**Unmanned load carrier for field crews**

**Who and why**
- Our crews service pump stations and radio masts beyond the last road. They carry batteries, tools and spares by hand.
- We want a four-wheeled, battery-electric unmanned ground vehicle, driven by remote control. We will build and maintain it ourselves.

**Work**
- Payload 700 kg, spread over a load space of at least 900 x 800 mm. Loads are held by straps up to 50 mm wide or nets with 8 mm cord. 20 kg packs hang outside.
- Drive power 11 kW in total on 48 V, our charging standard.
- Eight hours' work per charge, with stops.
- At least 8 km/h on the level.
- With full load: climb, stop and hold on a firm 25% slope, and turn on the spot, also on dry paving.

**Limits**
- 1,650 mm long, 1,400 wide and 1,700 high, to fit our trailers and gates.
- Empty mass up to 475 kg.
- 150 mm clear under the belly at full load.
- IP67.
- No battery lift over 40 kg.

**Operator**
- Camera view all round from at least 1.3 m up, from 40° down to 80° up.
- Emergency stop on the vehicle and by remote, ISO 13849 category 3.
- A dead vehicle can be rolled away without opening it.

**Interfaces**
- Lashing by 25 mm straps to EN 12195-2.
- Payload sockets: 12 V and 24 V at 10 A each, and RJ45.

**Volume and cost**
- 40 a year.
- Up to €45,000 each in parts and labour, and €10,000 in total for tooling.

**Shop**
- Our own machining, welding and assembly. Regular suppliers cover castings, mouldings, printed parts, forgings, sheet work, tube bending, rubber, gears, grinding, heat treatment, coating and electronics.

# The design

**1. What full load asks of the wheels**

Loaded mass is 410 + 700 = 1,110 kg, or 2.72 kN a wheel. A 25% slope with a rolling resistance of 0.04 needs 10.89 kN x (0.243 + 0.039) = 3.1 kN. Turning on the spot asks for more torque than that and bends the axles, so it sizes the drive.

**2. Steering without a linkage**

Steered wheels would roll with less scrub, but an ordinary steering axle can't turn the vehicle on the spot. I fix all four wheels and drive the two sides at different speeds. A short wheelbase and a wide track keep the scrub down, so I take 846 and 990 mm. At friction µ, each side needs 2 x 0.305 m x µ x 2,722 N x 423/651. That is 650 Nm at 0.6 and 1,080 Nm at 1.0.

**3. Two drive units, not four**

A motor in each wheel saves the chains, but adds two gearboxes, brakes and controllers, and a lifted wheel's torque is lost. The cost aim decides for one 5.5 kW unit a side, with its two wheels chained together.

- The motor gives 17.5 Nm rated and 36 Nm peak. The reduction is 21 x 22/13 = 35.5.
- At 92% efficiency each side has 572 Nm rated and 1,177 Nm peak.
- 3,000 rpm gives 84 rpm at the 610 mm tyres, or 9.7 km/h.
- The 23 Nm spring brake holds 23 x 35.5 = 817 Nm a side. The slope asks 403 Nm.

A unit is 319 mm long behind its mounting face, and the inner walls stand 356 mm apart. Two units can't lie end to end, so they lie side by side across the hull, 115 mm ahead of and behind its middle.

**4. Chains that pull both ways**

The slack run changes sides with every reversal, so a sprung idler would be on the wrong run half the time. Instead each axle slides. Its pad moves 15 mm on four M12 studs, set by a jack screw. An O-ring in the pad's inner face stays outside the hull's 190 mm opening over the whole travel.

If one wheel takes a side's whole peak torque, the chain pulls 1,177 Nm / 0.089 m = 13.2 kN. ISO 606 asks 60 kN of a 16B-1 chain.

**5. Axles that are scrubbed sideways**

At friction 1.0 the ground can push a wheel sideways with its full load. With the 57 mm overhang, the bending at the bearing shoulder is 2,722 N x (305 + 57) mm = 985 Nm. The 40 mm journal then sees 985,000 / 6,283 = 157 MPa before the notch effect. On a short chain, 13.2 kN x 87 mm puts 210 MPa on the inner thread's 38.2 mm core. This calls for quenched and tempered 42CrMo4 and a ground fillet of 1.5 mm, the largest that the bearing's corner clears. Axle and chain fatigue, also with two wheels carrying all, is to be worked out. Two opposed 30208 taper rollers carry the axle. The hub sits on a keyed 1:10 taper, so that it has no play to hammer in.

**6. A hull that is frame and case in one**

A tube frame with a separate sealed box needs two structures. I weld one hull from 5052 plate: 10 mm sides, 8 mm inner walls and a 5 mm belly and deck. Steel of equal bending stiffness weighs about twice as much, which adds some 80 kg and breaks the 475 kg limit. A casting needs patterns that the tooling budget can't carry.

The inner walls shut the chains off from the electronics. The motors pass their heat into the belly through a filler that cures in the gap, because the weldment isn't machined. There is no fan to seal.

Lids and panels lie on 3 mm sponge, squeezed to 2 mm on spacer rings.

**7. Packs that two people can lift**

One 6.6 kWh pack would weigh 72 kg. Two of 36 kg meet the lift limit and balance the vehicle. The lids are 508 mm wide and pass between the wing bolts' heads, 516 mm apart, so the load frame stays on.

**8. Load space over the tyres**

The hull alone is 566 mm wide. Two 4 mm wings reach over the tyres and widen the load space to 880 mm. Trussed side frames of 6061 tube and rod hold up their outer edges. If the whole load lay on the lids, the pressure would be 12.5 kPa and a plain 5 mm plate would see 0.32 x 0.0125 x (462/5)² = 34 MPa.

Eight slots take the straps and twelve hooks take nets and packs.

**9. Seeing over the load**

A mast on the deck would block the front lid. Two solid 25 mm posts clamp to the front rails instead. They stand 172 mm apart, so the head can't twist as it would on one post.

- Four fixed cameras look to the sides. A zoom camera above them pans endlessly through a slip ring.
- Pan: 0.4 Nm x 3 x 0.95 = 1.1 Nm. Swinging an estimated 6 kg turret to 60°/s in 0.2 s takes about 0.1 Nm, plus seal friction.
- Tilt: 1 Nm holds an estimated 2 kg camera whose centre of mass is up to 50 mm off the axis. Seal drag adds to that, so both must be worked out.

**10. Stops, power and cables**

The stop button and the remote receiver each reach a safety relay by two channels. It opens the contactor, lets the brakes clamp and disables both controllers. Pull handles in the tail release the brakes by Bowden cable. Cables pass the packs over the chain covers and along the floor, so nothing lies across a pack but its own leads and clamp bars.

**Making**
- Plate: laser cut, folded and welded. Plates are tapped flat, and the welded-on bars after welding, except where a tap can't reach.
- Basket: tube and rod bent soft, coped or mitred, welded in a jig and then aged.
- Head: milled and turned from 6061. At 40 a year a die would not pay.
- Axles, hubs and sprockets: turned steel. The axles' seats are ground, and the teeth of the drive sprockets are hardened.
- Bought: drive units, chains, wheels, packs, bearings, seals, controllers, cameras and sensors.

**Assembly and service**
1. Weld and coat the hull. Lower the drives onto fresh filler.
2. Push on the four axle cartridges from outside. Close the chains through the side windows and tension them.
3. Fit panels, controllers, trays and harness, then the guard.
4. Drill the basket to the hull, coat it and bolt it on over shims. Fit hubs and wheels.
5. Clamp on the mast with its finished head. Packs and lids go in last and come out first.

**Check**
- Payload 700 kg: the drive is sized for it; axle fatigue and the tyres' load rating are open. Lids and wings are to be load tested. A stiff crate that rests on the wings alone is the weak case, to be calculated first.
- Load space: met, 1,030 x 880 mm at wing level against 900 x 800. A well 532 mm wide lies between the wings.
- Nets, packs and straps: met in size, slots 54 mm, hook mouths 11 mm. The hooks' welds are to be tested.
- 11 kW, 48 V: met, 2 x 5.5 kW. Heat in the sealed hull is to be worked out. Full power empties the packs in 6.6/11 h = 36 minutes.
- Eight hours: to be tested. It allows a mean of 825 W.
- Speed: met, 9.7 km/h against 8.
- 25% slope: met, 3.75 kN rated against 3.1 kN, and the brakes hold. Hard stops downhill with a tall load are to be tested. The brakes' 5.36 kN tips it once its centre of mass is 10.56 x 0.423 / 5.36 = 0.83 m up, so load height needs a limit.
- Turning on the spot: to be tested on dry paving. It asks 1,080 Nm a side of a peak of 1,177 Nm, so a load off the middle may stall it, and heat allows short turns only. A stall calls for a higher gear ratio, for which speed leaves a fifth.
- Size: met, up to 1,481 x 1,270 x 1,532 mm with the axles slid fully out.
- Mass: to be weighed. It is planned at 410 kg; harness and paint may add an estimated 20 kg, which still keeps the limit.
- Belly: 195 mm unloaded. Tyre deflection is to be measured, with 45 mm in hand.
- IP67: to be tested.
- Battery lift: met, 36 of 40 kg. The load must come off first, and each lid has 13 screws.
- Camera: met but for the rear, where the load space blocks the view 40° down and a camera must be added. It is 1.46 m up when level against 1.3, endless pan, 45° down to 90° up.
- Emergency stop: to be validated.
- Remote control: radio drawn, range to be tested.
- Rolling a dead vehicle: provided for by the handles, effort to be tested.
- Lashing: met in size, 28 mm for 25, strength to be tested. Sockets: met, 10 A each and RJ45.
- Cost and tooling: not costed. Two drives, laser-cut plate and no castings or mouldings serve them.
- Open: each basket fits only its own hull, which the buyer must judge. The chain cases need joining links no wider than 38.5 mm, less than ISO 606 allows, so a supplier must confirm them.

design.py (build123d, millimetres) builds the pieces and their assembly, and ends with product, the parts list, where each made piece names the folder of its shop programs. Its other words: bodies: what moves as one, the first standing still; joins: how the copies of a body hold; joints: a tree, each at 0 in the pose drawn; couples: gears, screws, belts and cables; rolls: how it runs on the floor; cables: drawn only; order: each copy with the way it comes from, and how far; show: about six seconds of the product at work; along: threaded on before the wire is fixed; carries: the load of its use; yearly: how many are made in a year; spec: the ratings, loads, sizes and flows of such a product; drives: what moves each axis; tools: tool points with their payload. Part 1 of 6:

FILE: design.py
"""Four-wheeled skid-steer carrier robot with a tube basket and a pan-tilt camera mast.

The nose points to -y, the vehicle's left is +x, and the floor is z = 0.
"""

import functools
import math

from build123d import *


# ---------------------------------------------------------------- standard fasteners
PITCH = {3: 0.5, 4: 0.7, 5: 0.8, 6: 1, 8: 1.25, 10: 1.5, 12: 1.75}
CLEAR = {3: 3.4, 4: 4.5, 5: 5.5, 6: 6.6, 8: 9, 10: 11, 12: 13}
SINK = {3: 6.8, 4: 9}  # countersinks for ISO 10642
CAP_HEAD = {3: (5.5, 2.5), 4: (7, 3), 5: (8.5, 4), 6: (10, 5), 8: (13, 6), 10: (16, 8), 12: (18, 10)}  # ISO 4762: head, key
BUTTON_HEAD = {3: (5.7, 1.65, 2), 4: (7.6, 2.2, 2.5), 5: (9.5, 2.75, 3), 6: (10.5, 3.3, 4)}  # ISO 7380: head, height, key
SUNK_HEAD = {3: (6.72, 2), 4: (8.96, 2.5)}  # ISO 10642: head, key
HEX_HEAD = {10: (16, 6.4), 12: (18, 7.5)}  # ISO 4017: flats, height
LOCK_NUT = {5: (8, 4.7, 6.2), 8: (13, 6.8, 9.2), 10: (16, 8.4, 11.4), 12: (18, 10.8, 14.4)}  # ISO 7040: flats, hexagon, height
WASHER = {12: (13, 24, 2.5), 30: (31, 56, 4)}  # ISO 7089
BONDED_SEAL, BONDED_T = {4: (4.1, 7.2), 5: (5.7, 9.2), 6: (6.7, 10)}, 1  # under each screw whose hole leads inside
CLINCH_SHANK, CLINCH_BODY = (8.7, 0.9), (11, 4)  # self-clinching nut M6
SHIM, BASKET_GAP, GUARD_GAP = 26, 3, 2  # slotted laminated shims, peeled to the gap that two weldments leave

# ---------------------------------------------------------------- wheels
TRACK, WHEELBASE = 990, 846
TYRE_D = 610  # 24 x 11 - 8 balloon tyre
AXLE_Y, AXLE_Z = WHEELBASE / 2, TYRE_D / 2
BEAD_R, RIM_R, WELL_R = 101.5, 114, 90  # 8 inch rim
BEAD_HALF, RIM_T, RIM_DISC_T = 97, 3, 4
CARCASS = [(RIM_R, BEAD_HALF), (135, 116), (165, 131), (198, 136), (232, 127), (262, 102), (284, 58), (294, 0)]  # radius, half width
CARCASS_INSIDE = [(BEAD_R, 80), (122, 91), (141, 109), (168, 123), (198, 128), (228, 120), (256, 97), (276, 55), (286, 0)]
RIBS, RIB_H, RIB_ROOT, RIB_TIP = 28, 11, 15, 8
RIB_RUN, RIB_SWEEP, RIB_APEX = 220, 15, 20  # length to each side, degrees swept back, rounding of the point
STUDS, STUD_CIRCLE, STUD_KNURL, STUD_HEAD, STUD_LENGTH = 5, 114.3, 13, (20, 4), 36  # 5 x 114.3 wheel face

# ---------------------------------------------------------------- hull
HULL_HALF, SIDE_T = 283, 10
INSIDE_HALF = HULL_HALF - SIDE_T
PLATE_T, PLATE_R = 5, 7  # belly, deck, nose wall and lids
NOSE_Y, TAIL_Y = -685, 680
BELLY_Z, CHIN_Z, BROW_Z, DECK_Z = 195, 247, 366, 500
FLOOR_Z, CHIN = BELLY_Z + PLATE_T, CHIN_Z - BELLY_Z
SLOPE = 30
STEP_Y = -553  # upright face behind the switch panel
HORN_Y, HORN_Z, HORN_CUT, HORN_END = -562, 660, 45, -487  # raised front corner of each side
RIM_Z, TAIL_CUT = 640, 30
SILL_H, SILL_W = 25, 30
RECESS, JAMB_W = 25, 30
NOSE_WALL_Y = NOSE_Y + RECESS
GASKET_T, GASKET_SET = 2, 1.7  # flat rubber seals of the fittings, free and squeezed
FOAM_T, FOAM_SET = 3, 2  # closed-cell gaskets of the lids and panels, free and squeezed
LIMITER, LIMITER_HOLE = (6.4, 11, FOAM_SET), 11.5  # rings in those gaskets, which the screws clamp on
HATCH_HALF, HATCH_NEAR, HATCH_FAR, HATCH_CUT = 231, 24, 515, 65  # deck openings
LID_HALF, LID_NEAR, LID_FAR, LID_CUT, LID_END_HALF = 254, 2, 541, 50, 220  # a lid lifts out between the basket's bolts
LID_SHOULDER = 460
LID_Z, LIP_GAP, LIP_Z = DECK_Z + FOAM_SET, 2, 474
LID_SCREWS = [(s * x, y) for s in (-1, 1) for x, y in ((75, 13), (205, 13), (243, 150), (243, 300), (243, 450), (150, 529))] + [(0, 529)]
GRIP_CUP, GRIP_WALL, GRIP_SLOT, GRIP_AT = (60, 110, 22), 4, (30, 90), (110, 320)  # closed cups under the finger slots of a lid
DECK_SOCKET = (235, -530)  # head connector
PORT_Z, PORT_PLATE, PORT_WINDOW = 360, (520, 200), (470, 150)  # the motor controllers go in by this window
PORT_SCREWS = [(x, y) for x in (-248, -124, 0, 124, 248) for y in (-87, 87)] + [(-248, 0), (248, 0)]
PORTS = {"Power inlet": (30, [-150]), "Data port": (24, [-90]), "Payload port": (20, [105, 150]), "Antenna port": (16, [-33, 0, 33]), "Vent": (12, [-205])}  # thread, places
FINE = 1.5  # pitch of every connector thread
VENT_D, VENT_HEAD, VENT_STEM = PORTS["Vent"][0], (17, 6), 10
RELEASE_AT, RELEASE_THREAD, RELEASE_GUIDE, RELEASE_GRIP, RELEASE_PULL = (252, 476), 16, (26, 8, 30), (44, 12), 20  # brake release handles in the tail
TAIL_EYE, TAIL_EYE_AT = (60, 28), (698, 290)  # towing and lashing eye in each side: outside, hole

WALL_X, WALL_T, WALL_R, WALL_END, WALL_TOP, WALL_NOTCH = 178, 8, 12, 547, 445, 114  # inner walls of the chain cases
COVER_T, COVER_W, COVER_X = 2, 95, WALL_X - 1.5
COVERS = {"end": (400, 132), "middle": (288, 45)}  # length, screws from the middle
COVER_Y = WALL_END - COVERS["end"][0] / 2
SIDE_WINDOW, SIDE_FLANGE, SIDE_SCREW_RIM = (360, 140), 26, 14  # for the twin sprocket and the chains' joining links
BULKHEAD_Y, BULKHEAD_T, BULKHEAD_TOP = 243, 4, 400  # keeps the motors' warm air from the packs
PHASE_WAY = (26, 56)  # notch for the motor leads, between battery tray and inner wall
HEAT_WALL_Y, HEAT_WALL_T, HEAT_WALL_TOP = 564, 10, 432  # carries the motor controllers and leads their heat into belly and sides
BEAM_Z, BEAM_T, BEAM_POST, BEAM_POST_X = (395, WALL_TOP), 8, 16, 100  # carries the deck between the hatches
TIE_HOLE, TIE_PITCH, TIES = 6, 30, 12  # for cable ties
SEAT_SIZE, SEAT_T, SEAT_D = 176, 15, 110.1
COOLER, GAP_PAD = (140, 130, 10), (120, 110, 2)  # under each motor's foot: a plate on the belly and a soft heat pad
GAP_PAD_LAID = 4  # that pad is laid as a paste, and cures in whatever gap the weldment leaves
BOSS_SIZE, BOSS_LENGTH = 25, 22
SILL_THREAD, JAMB_THREAD, WALL_THREAD, LEDGE_THREAD, BOSS_THREAD = 17, 15, 10, 12, 15  # depths of tapped holes in the hull

LUG, LUG_X, LUG_Z, LUG_SCREW_X, LUG_SLOT = (64, 22, 18), 205, 259, 23, (28, 10)  # the slot takes a 25 mm strap of EN 12195-2
LUG_SEAT, LUG_COUNTERBORE = 6, 14  # metal under the screw heads, and their room

# ---------------------------------------------------------------- switch panel and nose (panel places are across and up the slope)
PANEL_T, PANEL_R, PANEL_HALF, PANEL_TOP, PANEL_LIP_Z = 5, 5, 282, 138, 346
PANEL_SCREWS = [(x, 20) for x in (-232, -80, 80, 232)] + [(x, 118) for x in (-255, -12, 255)]
PANEL_WINDOWS, PANEL_WINDOW_H = [(-215, -28), (5, 205)], 58
FITTING_S = 99
SOCKET_X, ISOLATOR_X, GAUGE_X, STOP_X = -186, -80, 42, 172
SOCKET_CAP, SOCKET_THREAD = (56, 24), 30
ISOLATOR_BASE, ISOLATOR_BODY, ISOLATOR_BACK, ISOLATOR_SCREWS, ISOLATOR_STUDS = (96, 64, 10), (58, 32), (48, 45), (76, 40), 26
KNOB, KNOB_GRIP, KNOB_TURN = (48, 8), (50, 12, 22), 55
KNOB_SEAL, KNOB_GROOVE = (40, 2), (39.4, 44.6, 1.5)  # O-ring under the knob
LOCK_TAB, LOCK_HOLE, LOCK_TURN = (35, 16, 5), 7, 55  # for a padlock: reach of its hole, width, thickness
GAUGE, GAUGE_BACK, GAUGE_SCREWS = (72, 60, 5), (46, 26, 24), 46
STOP_HOLE, STOP_COLLAR, STOP_HEAD, STOP_TRAVEL = 22.3, (44, 22), (54, 18), 5  # IEC 60947-5-1 panel hole
NOSE_CAMERA, NOSE_CAMERA_Z, NOSE_LAMP_X, NOSE_SCREW_X, NOSE_CABLE_D = (124, 32, 20), 333, 27, 51, 14
RANGERS, RANGER_HEAD, RANGER_THREAD = [(-186, 310), (0, 291), (186, 310)], (32, 10), 18

# ---------------------------------------------------------------- guard
GUARD_D, GUARD_WALL, GUARD_LENGTH, GUARD_AT = 22, 2, 890, (-720, 535)
GUARD_T, GUARD_EYE, GUARD_FOOT, GUARD_X = 5, 21, 15, HULL_HALF + GUARD_GAP
GUARD_FEET = [(NOSE_Y + RECESS / 2, 340), (-566, 402)]
GUARD_HOLE, GUARD_HOLE_AT, GUARD_ARCH = 36, (-662, 447), 24
GUSSET, GUSSET_LEAN = (42, 6, 135), 10  # top, bottom, length

CHAIN_PITCH, ROLLER_D, CHAIN_INSIDE, CHAIN_OUTSIDE, CHAIN_H, CHAIN_PIN = 25.4, 15.88, 17.02, 31.5, 21, (8.28, 36.1)  # ISO 606 16B-1
JOINING_PIN = 38.5  # longest pin of a joining link that the case has room for; its clip faces away from the other chain
DRIVE_TEETH, AXLE_TEETH, TOOTH_W, TOOTH_SEAT, TOOTH_TIP = 13, 22, 16, 8.15, 4.5
LINKS = {-1: 42, 1: 60}  # to the near and to the far axle; new, they have 2 and 1 of slack
MOTOR_Y, MOTOR_Z = -115, AXLE_Z  # on the left side; the right side is the same turned half round
GEAR_RATIO, MOTOR_RPM, MOTOR_RATED, MOTOR_PEAK, DRIVE_EFFICIENCY = 21, 3000, 17.5, 36, 0.92
BRAKE_TORQUE = 23  # Nm: with full load it holds on 30 % and stops at 0.5 g, while the tail lifts at 0.66 g
SPROCKET_X, SPROCKET_L, SPROCKET_HUB = 201, 54, 70
GEARBOX_X = WALL_X - SEAT_T
GEARBOX_FLANGE, GEARBOX_PILOT, GEARBOX_SCREWS, GEARBOX_D, GEARBOX_L = (170, 16), (110, 20), 144, 136, 135
OUTPUT_D, OUTPUT_SHOULDER, OUTPUT_END = 60, 25, 83
SPLINES, SPLINE_MINOR, SPLINE_MAJOR, SPLINE_W, SPLINE_PLAY = 8, 42, 48, 8, 0.03  # ISO 14, 8 x 42 x 48, centred on the minor diameter
MOTOR_D, MOTOR_L, BRAKE_D, BRAKE_L, ENCODER_D, ENCODER_L = 180, 128, 130, 44, 58, 12
MOTOR_X = GEARBOX_X - GEARBOX_L - MOTOR_L / 2
TWIN_L = SPROCKET_X + SPROCKET_L - GEARBOX_X - OUTPUT_SHOULDER
END_WASHER = (56, 6)
TWIN_RECESS = (END_WASHER[0] + 2, TWIN_L - OUTPUT_END + OUTPUT_SHOULDER - 1)
PHASE_BOX, PHASE_Y, PHASE_Z = (40, 40, 70), 81, (224, 236, 248)  # terminal box; its leads: from the motor's axis, heights
LEVER, LEVER_REACH = (24, 6, 12), 82  # the brake's hand release

# Each chain is tensioned by sliding its axle: the pad moves on four studs, a jack screw sets and backs it, and four nuts clamp it
PAD, PAD_T, PAD_CORNER, PAD_BOSS, PAD_THREAD = (232, 214), 18, 28, (164, 8), 19
PAD_STUDS, PAD_STUD_LENGTH, PAD_SLACKEN, PAD_TRAVEL = (192, 156), 48, 3, 15
PAD_Y, AXLE_WINDOW = AXLE_Y - PAD_SLACKEN + PAD_TRAVEL / 2, 190  # middle of the travel; the window passes the axle's sprocket
PAD_SEAL_R, PAD_GROOVE = 100, (4, 2.3)
JACK_Y, JACK_X = AXLE_Y - PAD[0] / 2, HULL_HALF + BOSS_SIZE / 2
JACK_GAP = 12  # from the pad to the block that holds the jack screw

PAD_X = HULL_HALF + PAD_T
PILOT_D, HOUSING_CIRCLE, HOUSING_SCREWS = 100, 140, 6  # H7 pilot
PILOT_LEAD = (2.5, 20)  # length and angle of the lead-in for the housing's O-ring, to ISO 3601-2
HOUSING_FLANGE, HOUSING_D, HOUSING_END, HOUSING_BORE = (165, 14), 104, 149, 70
TAPER_BORE, TAPER_D, TAPER_T, CONE_W, CUP_W = 40, 80, 19.75, 18, 16  # ISO 355 taper roller bearing 30208
COLLAR_R = 1.5  # fillet at the axle's shoulder, the largest that the corner of a 30208 cone clears
CUP_SEATS, CUP_SEAT_D = (15, 117), TAPER_D - 0.05  # P7
SEAL_BORE, SEAL_W, SEAL_Z = 50, 10, 138  # cassette seal 50 x 80 x 10
ORING_BORE, ORING_CORD, ORING_GROOVE, ORING_Z = 95, 3, (95.2, 4), -9
LOCKNUT_D, LOCKNUT_W, AXLE_THREAD = 58, 9, (-21, -3)  # KM8, M40 x 1.5
INNER_HEX, INNER_END_D = 32, 38
SPROCKET_Z, HEX_PLAY = SPROCKET_X - PAD_X, 0.08
HUB_Z, HUB_FLANGE_Z, WHEEL_Z, HUB_END = 154, 205, 219, 229
HUB_D, HUB_FLANGE_D, HUB_PILOT = 78, 145, 80
HUB_TAPER, TAPER_PROUD = 1 / 10, 2  # the hub is drawn up on a keyed taper, which stands this far out of its inner end
KEY, KEY_Z, KEY_FLOOR = (12, 8, 56), 190, 18.5  # DIN 6885 key; its seat from the axis
HUB_NUT = (30, 46, 19)  # M30 x 1.5, self-locking: thread, flats, height
CAP_D, CAP_SKIRT, CAP_L, CAP_TIP, CAP_RECESS, CAP_ROOM = 78, 18, 66, 26, (16, 14), (58, 28)
END_THREAD, CAP_THREAD = 26, 16  # depths of the tapped holes in shaft ends

BATTERY, BATTERY_Y, BATTERY_PLUG = (300, 256, 232), 384, (58, 36, 40)
POLE_Y, POLE_PITCH, BMS_X = 280, 16, 60
TRAY_T, TRAY_R, TRAY_H, TRAY_PAD = 3, 4, 30, (220, 20, FOAM_T)
TRAY_PLAY = FOAM_T + 0.5  # a pack drops in clear of the pads, and the clamp bars hold it
BATTERY_TOP = FLOOR_Z + TRAY_T + BATTERY[2]
CLAMP_BAR, CLAMP_Y, CLAMP_PAD, PAD_SET = (352, 40, 8), (325, 480), (280, 30, 10), 7
LEDGE, LEDGE_Y = 20, (300, 505)
LEDGE_TOP, LEDGE_X = BATTERY_TOP + PAD_SET, WALL_X - LEDGE / 2
SHELF, SHELF_Y, SHELF_SCREW_X, SHELF_SCREW_Y, SHELF_Z = (350, 218, 5), 141, 167, (43, 228), 413  # power tray and computer tray, over the motors
MOUNT = (20, 15)  # rubber bobbin
POWER_Z = SHELF_Z + SHELF[2]
COMPUTER_Z = POWER_Z + MOUNT[1]
FOOT_T, FOOT_L, PLUG = 4, 12, (12, 6)  # mounting feet and M12 sockets of the electronic units
UNITS = {  # case, place, sockets on its top
    "Computer": ((110, 86, 28), (-92, 89), [(-36, -20), (-12, 20), (12, 20), (36, -10)]),
    "Radio": ((70, 74, 26), (-118, 198), [(-20, 26), (20, -26)]),
    "Network switch": ((70, 74, 26), (-44, 198), [(-22, -26), (22, -26), (0, -12), (-22, 2), (0, 28), (22, -2)]),
    "Navigation unit": ((44, 50, 22), (17, 205), [(0, -16), (0, 14)]),
    "Stop receiver": ((44, 50, 22), (65, 205), [(-10, -16), (10, 4)]),
    "Safety relay": ((60, 74, 26), (122, 198), [(-20, -26), (20, -18), (-20, -9), (0, -26), (20, 2), (20, 28)]),
    "Control converter": ((60, 80, 32), (0, -86), [(-16, -25), (16, 25)]),
    "Converter 12 V": ((60, 80, 32), (62, -86), [(-16, -12), (-18, 25), (0, 25), (18, -28)]),
    "Converter 24 V": ((60, 80, 32), (124, -86), [(-16, 0), (16, -28)]),
    "Branch fuses": ((60, 60, 22), (-64, -80), [(-20, -20), (20, -20), (20, -4), (20, 12), (0, -20), (-20, 8)]),
    "Inlet diode": ((44, 44, 22), (26, -205), [(-10, 12), (10, -12)]),
    "Payload fuses": ((60, 44, 22), (110, -205), [(-20, 12), (20, 12), (-10, -14), (14, -4)]),
}
STUD_Z = 466  # height of the power cables
FUSE_BLOCK, FUSE_AT, FUSE_STUDS = (72, 86, 36), (-41, -194), [(-19, -30), (19, -30), (0, 34)]
CONTACTOR, CONTACTOR_AT, CONTACTOR_STUDS = (58, 38), (-108, -205), 30
BUS_BAR, BUS_PITCH, MINUS_AT, PLUS_AT = (22, 100, 38), 24, (-140, -110), (-108, -98)
CONTROLLER, CONTROLLER_FOOT, CONTROLLER_SCREWS, CONTROLLER_X = (180, 130, 45), (215, 4), (200, 110), 112
CONTROLLER_PHASES, CONTROLLER_POLES = [(x, -48) for x in (5, 30, 55)], [(x, 48) for x in (-60, -30)]  # studs on its face; plus and minus
CONTROLLER_PLUGS, CONTROLLER_STUD = [(x, 30) for x in (8, 30, 52, 74)], 11  # encoder, enable, CAN in, CAN out; height of a lug
BOARD_T, BOARD_CORNER, BOARD_HOLE, SPACER = 1.6, 3, 3.2, (5.5, 6, 4)  # hexagon spacer M3: flats, height, stud
MAIN_BOARD, MAIN_BOARD_AT, MAIN_BOARD_SCREWS = (150, 100), (62, 90), [(x, y) for x in (-70, 0, 70) for y in (-45, 45)]
MAIN_PLUGS = {
    "supply": (-56, -40), "charger": (-36, -40), "contactor": (-16, -40), "left brake": (14, -40), "right brake": (30, -40), "drives": (52, -40),
    "computer": (-54, 40), "battery": (-36, 40), "head": (-16, 40), "safety": (16, 40), "inlet": (33, 40), "gauge": (52, 40),
    "ranger 1": (64, 22), "ranger 2": (64, 0), "ranger 3": (64, -22),
}

# ---------------------------------------------------------------- basket
RAIL_X, TUBE_D, TUBE_WALL, BEND_R = 460, 30, 2.5, 60
NOTCH_PLAY, NOTCH_SEAT, NOTCH_SHORT = 0.25, 0.22, 6  # a notch is this much wider than the tube that it meets, beds on it, and stops short of its axis
WING_T, WING_R, WING_Z, WING_DROP = 4, 5, 645, 42
WING_NOSE, WING_TAIL = (-478, -445), 585  # its front edge at the hull and at the rail
WING_BOLTS, WING_BOLT_Z = (-455, -120, 215, 550), 619
STRAP_SLOT, STRAP_X, STRAP_Y = (14, 54), 428, (-380, -130, 150, 440)  # lashing straps pass here, round wing and base rail
BASE_RAIL = (40, 25, 2.5, 3)  # width, height, wall, corner
FOOT_Z = WING_Z + WING_T + BASE_RAIL[1]
POST_Y, POST_D, POST_WALL, POST_R, POST_TOP, POST_SLANT = -460, 35, 2.4, 70, 1040, 40
KNEE_Z, PEAK_Z, PLUG_IN = 710, 1108, 55
RAIL_FALL, RAIL_END_Y, REAR_LEAN, REAR_SLANT = 9.5, 686, 14, 55
CAP_T = 3  # plates that close the mitred ends of a base rail
BOW_X = 295  # the front rails are straight between these places
BOWS = {"upper": (1016, -476, 1027), "lower": (745, -510, 752)}  # height at the posts; y and z of the middle
REAR_RAIL_Z = (738, 850)
TAIL_RAIL_Z = 622  # between the rear legs; it keeps small loads aboard
SUPPORT_T, SUPPORT_R, SUPPORT_H, SUPPORT_WEB, SUPPORT_FLANGE = 4, 5, 95, 47, 30
SUPPORT_BOLT_Y, SUPPORT_BOLTS = -32, (20, 72)
SUPPORT_X, WING_X = INSIDE_HALF - BASKET_GAP - SUPPORT_T, INSIDE_HALF - BASKET_GAP - WING_T
LEG_X, LEG_L = SUPPORT_X - TUBE_D / 2, 232
BRACE_D, CORNER_BRACE = 12, (915, -325)  # height at the post, y at the rail
BRACES = [(-305, -305), (-285, 14), (32, 32), (55, 255), (330, 280), (352, 570)]  # y at the foot and at the top
HOOKS, HOOK_Y, HOOK_PITCH = 6, -385, 178  # for a net, a cover or a hung pack
HOOK_D, HOOK_R, HOOK_WRAP, HOOK_LEAD, HOOK_DROP, HOOK_TURN, HOOK_TIP = 8, 14, 30, 3, 32, 150, 16
ANTENNA_PLATE, ANTENNA_PLATE_Z, ANTENNA_OUT = (150, 60, 5), 848, 100
ANTENNA_D, ANTENNA_H, ANTENNA_STUD, WHIP = 42, 195, 16, (8, 350)

# ---------------------------------------------------------------- mast
MAST_X, MAST_Y, MAST_D, MAST_Z, SPOT_FACE = 86, -540, 25, (712, 1122), (11, 1.5)  # spot faces under the clamp bolts
CLAMP_H, CLAMP_FRONT, CLAMP_GAP, CLAMP_CAP, CLAMP_BOLTS = 62, 8, 1, 20, 46
BRACKET_W, BRACKET_TOP, BRACKET_FOOT, BRACKET_H, BRACKET_EDGE, BRACKET_HOLLOW = 32, 90, 36, 75, 14, 110
BRACKET_SCREWS, BRACKET_BOLTS, BRACKET_SOCKET, BRACKET_THREAD = 64, (1082, 1107), (MAST_D + 0.1, 55), 14

# ---------------------------------------------------------------- sensor base
HEAD_Z, HEAD_SIZE, HEAD_FLOOR_T, HEAD_CORNER = 1142, 204, 10, 6
BASE_Z, BASE_H, BASE_ROOF, BASE_BRIM = HEAD_Z + HEAD_FLOOR_T, 96, 6, 26
BASE_WALL, BASE_FACET, BASE_INNER_FACET, BASE_FILLET = 8, 26, 110, 11
BASE_SCREW_R, FLOOR_COUNTERBORE = 118, (11, 6)
BASE_THREAD, SHORT_THREAD, LID_THREAD, NECK_THREAD, PILLAR_THREAD = 12, 6, 7.5, 10, 8  # depths of tapped holes in the head
HEAD_CORD, HEAD_GROOVE, NECK_SEAL_BORE = 2, (3, 1.5), 178  # O-rings under and on top of the housing
FLOOR_SEAL = (HEAD_SIZE / 2 - BASE_WALL / 2, 112.8, 14)  # its middle line: to the sides, to the corners, radius
WINDOW, WINDOW_R, WINDOW_Z = (90, 76), 4.5, 48
BEZEL, BEZEL_FACE, BEZEL_RISE, BEZEL_SCREW_X = (108, 82, 5), (86, 56, 7), 2, 49.5
LED_SLOT, LED_Y, LED_D, LED_PITCH = (80, 22), -12, 19, 26
EYE, EYE_AT, BEZEL_R = (30, 22), (-6, 15), 3.5
MODULE_PLATE, MODULE_BACK = (108, 56, 4), (70, 50, 16)
CORNER_EYE, CORNER_EYE_Z, CORNER_THREAD = (21, 4), 44, 16
HEAD_SOCKET, HEAD_VENT = (58, 37), (45, -55)
HEAD_BOARD, HEAD_BOARD_AT, HEAD_BOARD_SCREWS = (84, 96), (-20, 0), [(x, y) for x in (-38, 38) for y in (-44, 44)]
HEAD_PLUGS = {
    "hull": (13, 40), "slip ring": (34, 0), "pan": (34, -24), "encoder": (-34, 0),
    "camera 1": (16, -40), "camera 2": (34, 24), "camera 3": (-14, 40), "camera 4": (-34, 24), "corners": (-12, -40),
}

# ---------------------------------------------------------------- pan joint (z from the top of the sensor base)
NECK_Z = BASE_Z + BASE_H
NECK_D, NECK_RIM, NECK_CONE, NECK_H, NECK_SPIGOT, NECK_SCREW_R = 196, 2, 32, 38, 130, 80
PAN_BEARING, PAN_SEATS, PAN_BORE, PAN_SEAL = (25, 37, 7), (8, 25), 33, (28, 40, 5)  # 6805
TABLE_Z, TABLE_D, TABLE_T, TABLE_CONE = 39, 140, 8, (132, 64, 32)  # the cone between the cheeks: foot, top, height
FOOT_COUNTERBORE, ACCESS_D, ACCESS_FLANGE = (8, 4.4), 10, (13, 2)  # plugged holes in the neck lead a key to the cheeks' screws
PAN_SPACER = (25.1, 28.5)  # between the inner rings, so that the nut clamps the gear and not the balls
SPINDLE_BORE, SPINDLE_HEX, SPINDLE_THREAD, SPINDLE_END, SPINDLE_RELIEF = 13, 21, 20, -18, (18.5, 2)
PAN_MODULE, PAN_TEETH, PINION_TEETH, PAN_GEAR_W, PAN_GEAR_HUB, PINION_HUB = 1, 60, 20, 6, (28, 5), (14, 9)
PAN_CENTRES, BACKLASH = PAN_MODULE * (PAN_TEETH + PINION_TEETH) / 2, 0.08  # each wheel's teeth are thinned by this
PAN_GEAR_Z = PAN_SEATS[0] - PAN_BEARING[2] - PAN_GEAR_HUB[1] - PAN_GEAR_W
PAN_NUT, MAGNET_RING = (32, 6), (36, 52, 3)  # KM4
PILLAR, PILLAR_R, PILLAR_ANGLES = (7, 25, 6), 50, (65, 180, 295)  # hexagon spacer M4: flats, height, stud
DOWEL, DOWEL_IN, DOWEL_ANGLES = (5, 40), 10, (115, 245)  # they set the pinion's centre distance
DOWEL_FIT, DOWEL_SLOT = DOWEL[0] + 0.01, (6, DOWEL[0] + 0.03)  # in the drive plate: a reamed hole for one, and for the other a slot that points at it
DRIVE_PLATE_D, DRIVE_PLATE_T = 116, 3
PILLAR_TOP = PAN_SEATS[0] - PAN_BEARING[2]
DRIVE_PLATE_Z = PILLAR_TOP - PILLAR[1] - DRIVE_PLATE_T
PAN_RATED, PAN_PEAK, PAN_EFFICIENCY = 0.4, 0.8, 0.95  # Nm at the gear motor's shaft
PAN_MOTOR, PAN_MOTOR_BOSS, PAN_SHAFT, PAN_MOTOR_SCREWS = (25, 50), 7, (4, 22), 17
SLIP_RING, SLIP_FLANGE, SLIP_SCREWS, SLIP_ROTOR = (22, 26), (44, 2.5), 35, (9, 20)
ROTOR_SLEEVE = 9  # length of the soft sleeve that drives the rotor
READER, READER_R, READER_SCREWS = (18, 22, 10), 29, 14

# ---------------------------------------------------------------- turret (z from the tilt axis)
TILT_Z, TURRET_D = 1412, 144
DOME_H, DOME_FLANK_R, DOME_CROWN_R = 120, 168, 48
CHEEK_X, CHEEK_FOOT = 28, NECK_Z + TABLE_Z + TABLE_T - TILT_Z
FLUTES, FLUTE_BALL, FLUTE_DEPTH, FLUTE_START = (-32, -16, 0, 16, 32), 16, 2.2, -85
CHEEK_PLATE_T, CHEEK_PLATE, CHEEK_PLATE_R = 11, [(57, -112), (57, 10), (46, 55), (20, 88)], 8  # half outline
CHEEK_ROOM, CHEEK_ROOM_X = [(42, -105), (42, 5), (32, 45), (14, 66)], 50
CHEEK_WELL, CHEEK_WELL_X, POCKET_R = [(18, -105), (18, 16)], 64, 7
CHEEK_SCREWS, CHEEK_FOOT_SCREWS = [(-50, -95), (50, -95), (-50, -5), (50, -5), (0, 78)], (43, 28)
CHEEK_OUTER_SCREWS, CHEEK_COUNTERBORE, FOOT_THREAD = [(-41, 45), (41, 45)], (6, 4), 8.5  # counterbore: diameter, wall under it
DUCT_Z, DUCT_DOWEL, DUCT_SEAL = -99, (9, 12, 14), (17, 1.5)  # a hollow dowel locates each cheek plate and leads the plugged cable into it
TURRET_CORD, TURRET_GROOVE, PLATE_LAND, LID_LAND = 1.5, (2, 1.15), 3, 2.5  # O-rings round the rooms of cheeks and camera
TILT_BEARING, TILT_BORE = (12, 21, 5), 17  # 6801 with rubber seals
TILT_SEAL, TILT_BEARING_Z = (14, 21.2, 3), 3.3  # lip seal before each bearing
WAVE_WASHER, WAVE_SET = (17.2, 20.8, 0.25, 1.5), 1  # behind the floating bearing: bore, diameter, sheet, free height; fitted height
TILT_JOURNAL = TILT_BEARING[0] - 0.02  # slides into its bearing by hand, so that no press force passes the balls
TRUNNION_BORE, TRUNNION_FLAT, TRUNNION_DUCT = 6, 5.5, 8
CABLE_BUSH = 5  # bore of the slit bush that goes round the lead once its plug has passed the trunnion
SERVO, SERVO_NOSE, SERVO_SCREWS = (24, 46, 24), 11, [(-7, -18), (7, -30)]
TILT_RANGE, STOP_PIN, STOP_PIN_R, STOP_GROOVE = (-45, 90), (4, 10), 30, (5, 3.5)
STOP_ARC = (-TILT_RANGE[1] - 1, 1 - TILT_RANGE[0])
CAMERA_HALF, CAMERA_WALL, FACE_Y, VISOR_Z, CAMERA_BELLY_R = 27, 6, -40, 78, 82
CAMERA_ROOM, CAMERA_LID, CAMERA_LID_R = (-32, -55, 33, 66), (-37, -67, 47, 78), 15  # y and z of two corners
CAMERA_LID_SCREWS = [(42, -40), (42, 45), (-8, -62), (-8, 73)]
ZOOM, ZOOM_Z, ZOOM_SCREWS = (36, 56, 34), 47, (-15, 15)
PANE, PANE_R, PANE_HOLE = (38, 40, 2), 3.5, 28
LAMP_Z, LAMP_BODY, LAMP_BEZEL = (-2, -46), (34, 20), (41, 1.5)


# ================================================================ helpers
UP = (Align.CENTER, Align.CENTER, Align.MIN)
DOWN = (Align.CENTER, Align.CENTER, Align.MAX)
CORNER = (Align.MIN, Align.MIN)


def sin(degrees):
    return math.sin(math.radians(degrees))


def cos(degrees):
    return math.cos(math.radians(degrees))


def tan(degrees):
    return math.tan(math.radians(degrees))


def polar(radius, degrees):
    return radius * cos(degrees), radius * sin(degrees)


def ring_of(count, radius, start=0):
    return [polar(radius, start + 360 * k / count) for k in range(count)]


def corners_of(length, width):
    return [(x * length / 2, y * width / 2) for x in (-1, 1) for y in (-1, 1)]


def mirrored(half):
    """A whole outline from its right half, listed from the bottom up."""
    return [*half, *((-x, y) for x, y in reversed(half))]


def at(x, y, z, way=(0, 0, 1)):
    """A place whose z axis points this way."""
    return Plane((x, y, z), z_dir=way).location


def plain_hole(d, depth):
    Cylinder(d / 2, depth, align=DOWN, mode=Mode.SUBTRACT)


def tapped_hole(d, depth):
    """A blind thread, and the drilled run-out below it."""
    plain_hole(d, depth)
    plain_hole(d - PITCH[d], depth + 2 * PITCH[d])


def sunk_hole(d, depth):
    plain_hole(CLEAR[d], depth)
    Cone(CLEAR[d] / 2, SINK[d] / 2, (SINK[d] - CLEAR[d]) / 2, align=DOWN, mode=Mode.SUBTRACT)


def chamfered(outline):
    """(radius, z) corners of a turned outline, from (diameter, z) or (diameter, z, chamfer)."""
    points, out = [Vector(c[0] / 2, c[1]) for c in outline], []
    for k, corner in enumerate(outline):
        here, size = points[k], corner[2] if len(corner) > 2 else 0
        ends = (points[k - 1], points[(k + 1) % len(points)]) if size else ()
        out += [here + (end - here).normalized() * size for end in ends] or [here]
    return [(p.X, p.Y) for p in out]


def turned(outline):
    """The half section of a round piece about z."""
    with BuildSketch(Plane.XZ) as section:
        Polygon(*chamfered(outline))
    return section.sketch


def rounded(points, radius):
    """A polygon with all its corners rounded."""
    with BuildSketch() as outline:
        with BuildLine():
            FilletPolyline(*points, radius=radius, close=True)
        make_face()
    return outline.sketch


def folded(corners, thickness, radius):
    """The section of a folded sheet: one face runs through the corners, and the metal lies to its left."""
    points = [Vector(c) for c in corners]
    ways = [(b - a).normalized() for a, b in zip(points, points[1:])]
    lefts = [Vector(-w.Y, w.X) for w in ways]
    mitres = [lefts[0], *((a + b) / (1 + a.dot(b)) for a, b in zip(lefts, lefts[1:])), lefts[-1]]
    other = [p + m * thickness for p, m in zip(points, mitres)]
    outer = [a.cross(b).Z > 0 for a, b in zip(ways, ways[1:])]
    with BuildSketch() as section:
        with BuildLine():
            FilletPolyline(*points, radius=[radius + thickness * o for o in outer])
            FilletPolyline(*other, radius=[radius + thickness * (not o) for o in outer])
            Line(points[0], other[0])
            Line(points[-1], other[-1])
        make_face()
    return section.sketch


def tube_section(d, wall=None):
    with BuildSketch() as section:
        Circle(d / 2)
        if wall:
            Circle(d / 2 - wall, mode=Mode.SUBTRACT)
    return section.sketch


def bent_tube(corners, d, wall, radius):
    """A tube or rod along straight runs between the corners, with one bend radius."""
    with BuildPart() as tube:
        with BuildLine() as path:
            FilletPolyline(*corners, radius=radius)
        start = Plane(corners[0], z_dir=Vector(corners[1]) - Vector(corners[0]))
        sweep(start * tube_section(d, wall), path.line)
    return tube.part


def cord_along(outline, d):
    """An O-ring as it lies in its groove."""
    path = outline.wire()
    with BuildPart() as ring:
        sweep(Plane(path @ 0, z_dir=path % 0) * tube_section(d), path)
    return ring.part


def band(outline, width):
    """A groove along the outline that this function gives for an offset."""
    with BuildSketch() as groove:
        add(outline(width / 2))
        add(outline(-width / 2), mode=Mode.SUBTRACT)
    return groove.sketch


def notch(centres, d):
    """Copes a tube to others of diameter d, which lie along z."""
    with Locations(*centres):
        Cylinder(d / 2 + NOTCH_PLAY, 4 * d, mode=Mode.SUBTRACT)


def hexagon(flats):
    RegularPolygon(flats / 2, 6, major_radius=False)


def pitch_radius(teeth):
    return CHAIN_PITCH / 2 / sin(180 / teeth)


def sprocket_teeth(teeth):
    """Roller seats joined by flanks struck from the next seat; the first seat lies on +x."""
    radius, half = pitch_radius(teeth), 180 / teeth
    flank, tip = CHAIN_PITCH - TOOTH_SEAT, radius + TOOTH_TIP
    seat, neighbour = Vector(radius, 0), Vector(polar(radius, 2 * half))
    blend = seat + (neighbour - seat).normalized() * TOOTH_SEAT
    top = Vector(polar(tip, 2 * half - math.degrees(math.acos((radius**2 + tip**2 - flank**2) / (2 * radius * tip)))))
    with BuildSketch() as wheel:
        with BuildLine():
            for k in range(teeth):
                def on(p, side=1, step=0):
                    return Vector(p.X, side * p.Y).rotate(Axis.Z, 2 * half * (k + step))
                RadiusArc(on(top, -1), on(blend, -1), -flank)
                ThreePointArc(on(blend, -1), on(Vector(radius - TOOTH_SEAT, 0)), on(blend))
                RadiusArc(on(blend), on(top), -flank)
                RadiusArc(on(top), on(top, -1, 1), -tip)
        make_face()
    return wheel.sketch


def gear_teeth(teeth):
    """Involute teeth of 20 degrees; the first tooth stands on +x."""
    pitch = PAN_MODULE * teeth / 2
    base, tip, root = pitch * cos(20), pitch + PAN_MODULE, pitch - 1.25 * PAN_MODULE

    def half_angle(r):
        pressure = math.acos(min(base / r, 1))
        return math.degrees((math.pi * PAN_MODULE - 2 * BACKLASH) / (4 * pitch) + tan(20) - math.radians(20) - math.tan(pressure) + pressure)

    with BuildSketch() as wheel:
        with BuildLine():
            for k in range(teeth):
                middle = 360 * k / teeth
                rise, fall = ([polar(r, middle + s * half_angle(r)) for r in (root, pitch, tip)] for s in (-1, 1))
                ThreePointArc(*rise)
                RadiusArc(rise[2], fall[2], -tip)
                ThreePointArc(*fall)
                RadiusArc(fall[0], polar(root, middle + 360 / teeth - half_angle(root)), -root)
        make_face()
    return wheel.sketch


# ================================================================ standard parts
# Screws are zinc-flake coated and go in with a medium thread locker, which also seals their threads and countersinks; all nuts on bolts are self-locking.
SCREWS = {
    "Lid screw": ("ISO7380", 6, 20), "Panel screw": ("ISO7380", 5, 14), "Port screw": ("ISO7380", 5, 14),
    "Isolator screw": ("ISO4762", 5, 18), "Gauge screw": ("ISO7380", 4, 12), "Nose camera screw": ("ISO4762", 4, 22),
    "Lug screw": ("ISO4762", 8, 20), "Guard screw": ("ISO4762", 8, 30),
    "Housing screw": ("ISO4762", 10, 30), "Axle screw": ("ISO4017", 12, 25), "Cap screw": ("ISO4762", 8, 40),
    "Gearbox screw": ("ISO4762", 10, 30), "Sprocket screw": ("ISO4017", 12, 25),
    "Tensioner screw": ("ISO4017", 10, 60), "Side cover screw": ("ISO7380", 6, 16), "Cover screw": ("ISO7380", 4, 10),
    "Controller screw": ("ISO4762", 6, 12), "Clamp bar screw": ("ISO4762", 6, 16), "Tray screw": ("ISO4762", 6, 12),
    "Unit screw": ("ISO4762", 4, 8), "Board screw": ("ISO4762", 3, 5),
    "Support bolt": ("ISO4762", 10, 30), "Wing bolt": ("ISO4762", 8, 30),
    "Lower clamp bolt": ("ISO4762", 6, 60), "Upper clamp bolt": ("ISO4762", 6, 90), "Bracket bolt": ("ISO4762", 5, 40),
    "Bracket screw": ("ISO4762", 6, 16), "Base screw": ("ISO4762", 5, 20), "Neck screw": ("ISO4762", 5, 14),
    "Bezel screw": ("ISO10642", 3, 16), "Pillar screw": ("ISO4762", 4, 8), "Pan motor screw": ("ISO10642", 3, 6),
    "Slip ring screw": ("ISO4762", 3, 5), "Reader screw": ("ISO4762", 3, 8), "Foot screw": ("ISO4762", 4, 10),
    "Turret screw": ("ISO10642", 3, 12), "Plate screw": ("ISO10642", 3, 16), "Cheek screw": ("ISO4762", 3, 8),
}
NUTS = {"Wheel nut": 12, "Pad nut": 12, "Support nut": 10, "Wing locknut": 8, "Bracket nut": 5}


@functools.cache
def make_screw(name):
    standard, d, length = SCREWS[name]
    with BuildPart() as screw:
        Cylinder(d / 2, length, align=DOWN)
        chamfer(screw.edges().sort_by(Axis.Z)[0], min(0.12 * d, 0.6))
        if standard == "ISO4762":
            (head, key), top = CAP_HEAD[d], d
            revolve(turned([(0, 0), (head, 0), (head, d, d / 12), (0, d)]), axis=Axis.Z)
        elif standard == "ISO7380":
            head, top, key = BUTTON_HEAD[d]
            revolve(turned([(0, 0), (head, 0), (head, 0.15 * top), (0.9 * head, 0.4 * top), (1.25 * key, top), (0, top)]), axis=Axis.Z)
        elif standard == "ISO10642":
            (head, key), top = SUNK_HEAD[d], 0
            Cone(d / 2, head / 2, (head - d) / 2, align=DOWN)
        else:
            (flats, top), key = HEX_HEAD[d], None
            with BuildSketch():
                hexagon(flats)
            extrude(amount=top)
        if key:
            with BuildSketch(Plane.XY.offset(top)):
                hexagon(key)
            extrude(amount=-0.55 * key, mode=Mode.SUBTRACT)
    return screw.part


@functools.cache
def make_nut(name):
    d = NUTS[name]
    flats, body, height = LOCK_NUT[d]
    with BuildPart() as nut:
        with BuildSketch():
            hexagon(flats)
        extrude(amount=body)
        Cylinder(0.45 * flats, height, align=UP)
        Hole(d / 2)
    return nut.part


@functools.cache
def make_ring(bore, d, width, edge=0):
    """A washer, seal or plain ring that stands on z = 0."""
    with BuildPart() as ring:
        revolve(turned([(bore, 0), (d, 0, edge), (d, width, edge), (bore, width)]), axis=Axis.Z)
    return ring.part


@functools.cache
def make_oring(bore, cord):
    with BuildPart() as ring:
        Torus((bore + cord) / 2, cord / 2)
    return ring.part


def make_bonded_seal(d):
    return make_ring(*BONDED_SEAL[d], BONDED_T)


def make_inner_ring(bore, d, width):
    return make_ring(bore, bore + 0.32 * (d - bore), width)


def make_outer_ring(bore, d, width):
    return make_ring(bore + 0.32 * (d - bore) + 0.1, d, width, 0.3)


@functools.cache
def make_clinch_nut():
    with BuildPart() as nut:
        Cylinder(CLINCH_BODY[0] / 2, CLINCH_BODY[1], align=UP)
        Cylinder(CLINCH_SHANK[0] / 2, CLINCH_SHANK[1], align=DOWN)
        Hole(3)
    return nut.part


@functools.cache
def make_spacer(d, flats, height, stud):
    """Hexagon spacer: a stud below z = 0, a tapped hole in its top."""
    with BuildPart() as spacer:
        with BuildSketch():
            hexagon(flats)
        extrude(amount=height)
        Cylinder(d / 2, stud, align=DOWN)
        with Locations((0, 0, height)):
            plain_hole(d, min(height - 1, 2 * d))
    return spacer.part


@functools.cache
def make_slotted_nut(bore, d, width):
    with BuildPart() as nut:
        revolve(turned([(bore, 0), (d, 0, 1), (d, width, 1), (bore, width)]), axis=Axis.Z)
        with PolarLocations(d / 2, 4):
            Box(d / 10, d / 8, width, align=UP, mode=Mode.SUBTRACT)
    return nut.part


@functools.cache
def make_hex_nut(bore, flats, height):
    with BuildPart() as nut:
        with BuildSketch():
            hexagon(flats)
            Circle(bore / 2, mode=Mode.SUBTRACT)
        extrude(amount=height)
    return nut.part


@functools.cache
def make_shim(d, thickness):
    """Its slot opens toward +x, so that it slides over a bolt that is already in."""
    with BuildPart() as shim:
        with BuildSketch():
            RectangleRounded(SHIM, SHIM, 3)
            with Locations((SHIM / 2, 0)):
                SlotCenterToCenter(SHIM, CLEAR[d], mode=Mode.SUBTRACT)
        extrude(amount=thickness)
    return shim.part


@functools.cache
def make_stud(plate, length):
    """A knurled M12 stud, pressed through a plate that stands on z = 0."""
    (head, height), knurl = STUD_HEAD, plate - 2
    with BuildPart() as stud:
        revolve(turned([(0, -height), (head, -height, 1), (head, 0), (STUD_KNURL + 0.04, 0), (STUD_KNURL + 0.04, knurl), (12, knurl + 1),
                        (12, length, 1), (0, length)]), axis=Axis.Z)
    return stud.part


@functools.cache
def make_dowel(d, length):
    with BuildPart() as pin:
        revolve(turned([(0, 0), (d, 0, 0.3), (d, length, 0.3), (0, length)]), axis=Axis.Z)
    return pin.part


@functools.cache
def make_vent():
    with BuildPart() as vent:
        with BuildSketch():
            hexagon(VENT_HEAD[0])
        extrude(amount=VENT_HEAD[1])
        revolve(turned([(0, -VENT_STEM), (VENT_D, -VENT_STEM, 0.8), (VENT_D, 0), (0, 0)]), axis=Axis.Z)
    return vent.part


@functools.cache
def make_tube_plug(d, bore):
    with BuildPart() as plug:
        revolve(turned([(0, -12), (bore + 0.1, -12, 1), (bore + 0.1, 0), (d, 0), (d, 3, 1.5), (0, 3)]), axis=Axis.Z)
    return plug.part


@functools.cache
def make_port(thread):
    """A sealed circular connector: its thread points to -z, its shell stands on z = 0."""
    with BuildPart() as port:
        with BuildSketch():
            hexagon(thread + 4)
        extrude(amount=4)
        revolve(turned([(0, -12), (thread, -12, 0.8), (thread, 18, 1), (0, 18)]), axis=Axis.Z)
    return port.part


def slope_z(y):
    return BROW_Z + (y - NOSE_Y) * tan(SLOPE)


def under_slope_z(y):
    return slope_z(y) - PLATE_T / cos(SLOPE)


SLOPE_PLANE = Plane((0, NOSE_Y, BROW_Z), x_dir=(1, 0, 0), z_dir=(0, -sin(SLOPE), cos(SLOPE)))
PANEL_PLANE = SLOPE_PLANE.offset(FOAM_SET + PANEL_T)
NOSE_PLANE = Plane.XZ.offset(-NOSE_WALL_Y)
TAIL_PLANE = Plane((0, TAIL_Y, PORT_Z), x_dir=(1, 0, 0), z_dir=(0, 1, 0))
RAIL_END_Z = PEAK_Z - (RAIL_END_Y - POST_Y) * tan(RAIL_FALL)


def rear_post_y(z):
    return RAIL_END_Y - (RAIL_END_Z - z) * tan(REAR_LEAN)


LEG_TOPS = [BOWS["lower"][1:], (rear_post_y(REAR_RAIL_Z[0]), REAR_RAIL_Z[0])]
SUPPORT_HOLES = [(y + SUPPORT_BOLT_Y, z - LEG_L + h) for y, z in LEG_TOPS for h in SUPPORT_BOLTS]
COVER_HOLES = [y + s * COVERS[kind][1] for kind, y in (("end", -COVER_Y), ("middle", 0), ("end", COVER_Y)) for s in (-1, 1)]
PAD_STUD_HOLES = [(e * PAD_Y + y, AXLE_Z + z) for e in (-1, 1) for y, z in corners_of(*PAD_STUDS)]
SIDE_RUN, SIDE_SCREW_R = (SIDE_WINDOW[0] - SIDE_WINDOW[1]) / 2, SIDE_WINDOW[1] / 2 + SIDE_SCREW_RIM
SIDE_SCREWS = [(x, s * SIDE_SCREW_R) for x in (-100, 0, 100) for s in (-1, 1)] + corners_of(2 * (SIDE_RUN + SIDE_SCREW_R * cos(30)), SIDE_SCREW_R)
RELEASE_HOLES = [(s * RELEASE_AT[0], TAIL_Y, RELEASE_AT[1]) for s in (-1, 1)]  # each brake lies across the hull from its wheels
LID_NUTS = [(x, e * y) for e in (-1, 1) for x, y in LID_SCREWS]


def make_hull_side():
    """Flat: x runs along the vehicle and y up."""
    with BuildPart() as side:
        with BuildSketch():
            Polygon((NOSE_Y + CHIN, BELLY_Z), (TAIL_Y - CHIN, BELLY_Z), (TAIL_Y, CHIN_Z), (TAIL_Y, RIM_Z - TAIL_CUT), (TAIL_Y - TAIL_CUT, RIM_Z),
                    (HORN_END, RIM_Z), (HORN_END, HORN_Z), (HORN_Y + HORN_CUT, HORN_Z), (HORN_Y, HORN_Z - HORN_CUT), (HORN_Y, slope_z(HORN_Y)),
                    (NOSE_Y, BROW_Z), (NOSE_Y, CHIN_Z))
            with Locations((TAIL_Y, TAIL_EYE_AT[1])):
                SlotCenterToCenter(2 * (TAIL_EYE_AT[0] - TAIL_Y), TAIL_EYE[0])
            with Locations((0, AXLE_Z)):
                SlotOverall(*SIDE_WINDOW, mode=Mode.SUBTRACT)
        extrude(amount=SIDE_T)
        for places, d in (([(-PAD_Y, AXLE_Z), (PAD_Y, AXLE_Z)], AXLE_WINDOW), (PAD_STUD_HOLES, STUD_KNURL), ([(y, AXLE_Z + z) for y, z in SIDE_SCREWS], 6),
                          ([TAIL_EYE_AT], TAIL_EYE[1])):
            with Locations(*places):
                Hole(d / 2)
        with Locations(*SUPPORT_HOLES):
            Hole(CLEAR[10] / 2)
        with Locations(*GUARD_FEET, *((y, WING_BOLT_Z) for y in WING_BOLTS)):
            Hole(CLEAR[8] / 2)
    return side.part

def make_belly():
    start = PLATE_T * cos(45)
    corners = [(NOSE_Y + start, CHIN_Z - start), (NOSE_Y + CHIN, BELLY_Z), (TAIL_Y - CHIN, BELLY_Z), (TAIL_Y, CHIN_Z), (TAIL_Y, DECK_Z - PLATE_T)]
    with BuildPart() as belly:
        extrude(Plane.YZ * folded(corners, PLATE_T, PLATE_R), amount=INSIDE_HALF, both=True)
        with BuildSketch(TAIL_PLANE):
            RectangleRounded(*PORT_WINDOW, 10)
            with Locations(*PORT_SCREWS):
                Circle(5 / 2)
        extrude(amount=-PLATE_T, mode=Mode.SUBTRACT)
        with Locations(*(at(*hole, (0, 1, 0)) for hole in RELEASE_HOLES)):
            plain_hole(RELEASE_THREAD + 0.3, PLATE_T)
    return belly.part


def hatch_outline():
    return rounded(mirrored([(HATCH_HALF, HATCH_NEAR), (HATCH_HALF, HATCH_FAR - HATCH_CUT), (HATCH_HALF - HATCH_CUT, HATCH_FAR)]), 6)


def panel_windows():
    with BuildSketch() as windows:
        for left, right in PANEL_WINDOWS:
            with Locations(((left + right) / 2, FITTING_S)):
                RectangleRounded(right - left, PANEL_WINDOW_H, 6)
    return windows.sketch


def make_deck():
    corners = [(TAIL_Y, DECK_Z), (STEP_Y, DECK_Z), (STEP_Y, slope_z(STEP_Y)), (NOSE_Y, BROW_Z)]
    with BuildPart() as deck:
        extrude(Plane.YZ * folded(corners, PLATE_T, PLATE_R), amount=INSIDE_HALF, both=True)
        with BuildSketch(Plane.XY.offset(DECK_Z)):
            add(hatch_outline())
            add(hatch_outline(), rotation=180)
            with Locations(*LID_NUTS):
                Circle(CLINCH_SHANK[0] / 2)
            with Locations(DECK_SOCKET):
                Circle(CORNER_THREAD / 2)
        extrude(amount=-PLATE_T, mode=Mode.SUBTRACT)
        with BuildSketch(SLOPE_PLANE):
            add(panel_windows())
            with Locations(*PANEL_SCREWS):
                Circle(5 / 2)
        extrude(amount=-PLATE_T, mode=Mode.SUBTRACT)
    return deck.part


LUG_HOLES = [s * LUG_X + k * LUG_SCREW_X for s in (-1, 1) for k in (-1, 1)]


def make_sill():
    """Along x; its front face is y = 0 and its underside z = 0."""
    with BuildPart() as sill:
        Box(2 * INSIDE_HALF, SILL_W, SILL_H, align=(Align.CENTER, Align.MIN, Align.MIN))
        with Locations(*(at(x, 0, LUG_Z - CHIN_Z, (0, -1, 0)) for x in LUG_HOLES)):
            tapped_hole(8, SILL_THREAD)
    return sill.part


JAMB_H = under_slope_z(NOSE_Y + RECESS / 2) - CHIN_Z - SILL_H
JAMB_HOLE_Z = GUARD_FEET[0][1] - CHIN_Z - SILL_H


def make_jamb(side):
    """Stands on the sill, with its top cut to the slope and the guard's thread toward the hull side."""
    with BuildPart() as jamb:
        Box(JAMB_W, RECESS, 2 * JAMB_H, align=UP)
        split(bisect_by=Plane((0, 0, JAMB_H), z_dir=SLOPE_PLANE.z_dir), keep=Keep.BOTTOM)
        with Locations(at(side * JAMB_W / 2, 0, JAMB_HOLE_Z, (side, 0, 0))):
            tapped_hole(8, JAMB_THREAD)
    return jamb.part


def make_nose_wall():
    """Flat: x across and y up; its outer face is z = 0."""
    with BuildPart() as wall:
        with BuildSketch():
            Polygon(*mirrored([(INSIDE_HALF, CHIN_Z + SILL_H), (INSIDE_HALF, under_slope_z(NOSE_WALL_Y))]))
        extrude(amount=-PLATE_T)
        with Locations(*RANGERS):
            Hole(RANGER_THREAD / 2)
        with Locations((0, NOSE_CAMERA_Z)):
            Hole(NOSE_CABLE_D / 2)
            with GridLocations(2 * NOSE_SCREW_X, 0, 2, 1):
                Hole(4 / 2)
    return wall.part


def make_inner_wall():
    corners = [(INSIDE_HALF, WALL_END), (WALL_X, WALL_END), (WALL_X, -WALL_END), (INSIDE_HALF, -WALL_END)]
    with BuildPart() as wall:
        extrude(Plane.XY.offset(FLOOR_Z) * folded(corners, WALL_T, WALL_R), amount=WALL_TOP - FLOOR_Z, dir=(0, 0, 1))
        with BuildSketch(Plane.YZ.offset(WALL_X)):
            with Locations((MOTOR_Y, WALL_TOP)):
                SlotCenterToCenter(2 * (WALL_TOP - MOTOR_Z), WALL_NOTCH, rotation=90)
        extrude(amount=WALL_T, mode=Mode.SUBTRACT)
        with Locations(*((WALL_X + WALL_T / 2, y, WALL_TOP) for y in COVER_HOLES)):
            tapped_hole(4, WALL_THREAD)
    return wall.part


def make_bulkhead():
    """Flat: x across and y up from the floor."""
    with BuildPart() as bulkhead:
        with BuildSketch():
            Rectangle(2 * WALL_X, BULKHEAD_TOP - FLOOR_Z, align=(Align.CENTER, Align.MIN))
            with Locations((-WALL_X, 0), (WALL_X, 0)):
                RectangleRounded(2 * PHASE_WAY[0], 2 * PHASE_WAY[1], 6, mode=Mode.SUBTRACT)
        extrude(amount=BULKHEAD_T)
    return bulkhead.part


CONTROLLER_HOLES = [(s * CONTROLLER_X + x, PORT_Z + z) for s in (-1, 1) for x, z in corners_of(*CONTROLLER_SCREWS)]


def make_heat_wall():
    """Flat: x to the right and y up."""
    with BuildPart() as wall:
        with BuildSketch():
            Polygon(*mirrored([(INSIDE_HALF, FLOOR_Z), (INSIDE_HALF, HEAT_WALL_TOP)]))
            with Locations((PHASE_WAY[0] / 2 - WALL_X - 2, PHASE_Z[1])):
                RectangleRounded(*PHASE_WAY, 6, mode=Mode.SUBTRACT)
        extrude(amount=HEAT_WALL_T)
        with Locations(*CONTROLLER_HOLES):
            Hole(6 / 2)
    return wall.part


def make_deck_beam():
    """Flat: x across and y up. It spans the inner walls between the motors; the harness crosses it beside its two posts."""
    bottom, top = BEAM_Z
    with BuildPart() as beam:
        with BuildSketch():
            Polygon(*mirrored([(WALL_X, bottom), (WALL_X, top)]))
            with Locations((-BEAM_POST_X, top), (BEAM_POST_X, top)):
                Rectangle(BEAM_POST, DECK_Z - PLATE_T - top, align=(Align.CENTER, Align.MIN))
        extrude(amount=BEAM_T / 2, both=True)
        with Locations((0, top - 2 * TIE_HOLE)):
            with GridLocations(TIE_PITCH, 0, TIES, 1):
                Hole(TIE_HOLE / 2)
    return beam.part


def make_motor_seat(seat_d=SEAT_D):
    """The gearbox's pilot drops into the open seat, which a jig holds true to the hull side while it is welded."""
    with BuildPart() as seat:
        with BuildSketch():
            RectangleRounded(SEAT_SIZE, SEAT_SIZE, 10)
            with Locations((0, SEAT_SIZE / 2)):
                SlotCenterToCenter(SEAT_SIZE, seat_d, rotation=90, mode=Mode.SUBTRACT)
        extrude(amount=SEAT_T)
        with Locations(*corners_of(GEARBOX_SCREWS, GEARBOX_SCREWS)):
            Hole(10 / 2)
    return seat.part


HOUSING_HOLES = ring_of(HOUSING_SCREWS, HOUSING_CIRCLE / 2)


def pad_seal_outline(offset=0):
    with BuildSketch() as outline:
        SlotCenterToCenter(PAD_TRAVEL, 2 * (PAD_SEAL_R + offset))
    return outline.sketch


def make_axle_pad():
    """Slides along x on the hull side; the bearing housing sits on its face z = 0."""
    with BuildPart() as pad:
        with BuildSketch():
            RectangleRounded(*PAD, PAD_CORNER)
            with Locations(*corners_of(*PAD_STUDS)):
                SlotCenterToCenter(PAD_TRAVEL, CLEAR[12], mode=Mode.SUBTRACT)
        extrude(amount=-PAD_T)
        Cylinder(PAD_BOSS[0] / 2, PAD_T + PAD_BOSS[1], align=DOWN)
        extrude(Pos(0, 0, -PAD_T) * band(pad_seal_outline, PAD_GROOVE[0]), amount=PAD_GROOVE[1], dir=(0, 0, 1), mode=Mode.SUBTRACT)
        Hole(PILOT_D / 2)
        Cone(PILOT_D / 2, PILOT_D / 2 + PILOT_LEAD[0] * tan(PILOT_LEAD[1]), PILOT_LEAD[0], align=DOWN, mode=Mode.SUBTRACT)
        with Locations(*HOUSING_HOLES):
            tapped_hole(10, PAD_THREAD)
    return pad.part


def make_tensioner_bracket():
    """A block on the hull side that holds the jack screw, which runs along z."""
    with BuildPart() as block:
        Box(BOSS_SIZE, BOSS_SIZE, BOSS_SIZE, align=DOWN)
        Hole(10 / 2)
    return block.part


def make_cooling_pad():
    with BuildPart() as pad:
        with BuildSketch():
            RectangleRounded(*COOLER[:2], 8)
        extrude(amount=COOLER[2])
    return pad.part


def make_tray_boss():
    """Its top is z = 0, and the inner wall lies toward +x."""
    with BuildPart() as boss:
        Box(LEDGE, LEDGE, LEDGE, align=DOWN)
        with Locations((SHELF_SCREW_X - LEDGE_X, 0)):
            tapped_hole(6, LEDGE_THREAD)
    return boss.part


LEDGE_L, LEDGE_MIDDLE = LEDGE_Y[1] - LEDGE_Y[0], sum(LEDGE_Y) / 2


def make_ledge():
    """Along y, with its top at z = 0."""
    with BuildPart() as ledge:
        Box(LEDGE, LEDGE_L, LEDGE, align=DOWN)
        with Locations(*((0, y - LEDGE_MIDDLE) for y in CLAMP_Y)):
            tapped_hole(6, LEDGE_THREAD)
    return ledge.part


def make_guard_boss():
    with BuildPart() as boss:
        Box(BOSS_SIZE, BOSS_SIZE, BOSS_LENGTH, align=DOWN)
        tapped_hole(8, BOSS_THREAD)
    return boss.part


def make_battery_tray():
    """Four folded edges with open corners."""
    half_x, half_y = (size / 2 + TRAY_PLAY + TRAY_T for size in BATTERY[:2])
    relief = TRAY_R + 2 * TRAY_T
    with BuildPart() as tray:
        for plane, half, other in ((Plane.XZ, half_x, half_y), (Plane.YZ, half_y, half_x)):
            section = folded([(-half, TRAY_H), (-half, 0), (half, 0), (half, TRAY_H)], TRAY_T, TRAY_R)
            extrude(plane * section, amount=other - relief, both=True)
    return tray.part


# ================================================================ lids, panels and gaskets
def lid_outline(end):
    half = [(LID_HALF, LID_NEAR), (LID_HALF, LID_SHOULDER), (LID_END_HALF, LID_SHOULDER + LID_CUT), (LID_END_HALF, end)]
    with BuildSketch() as outline:
        Polygon(*mirrored(half))
        fillet(outline.vertices().filter_by(lambda v: v.Y < end), 6)
    return outline.sketch
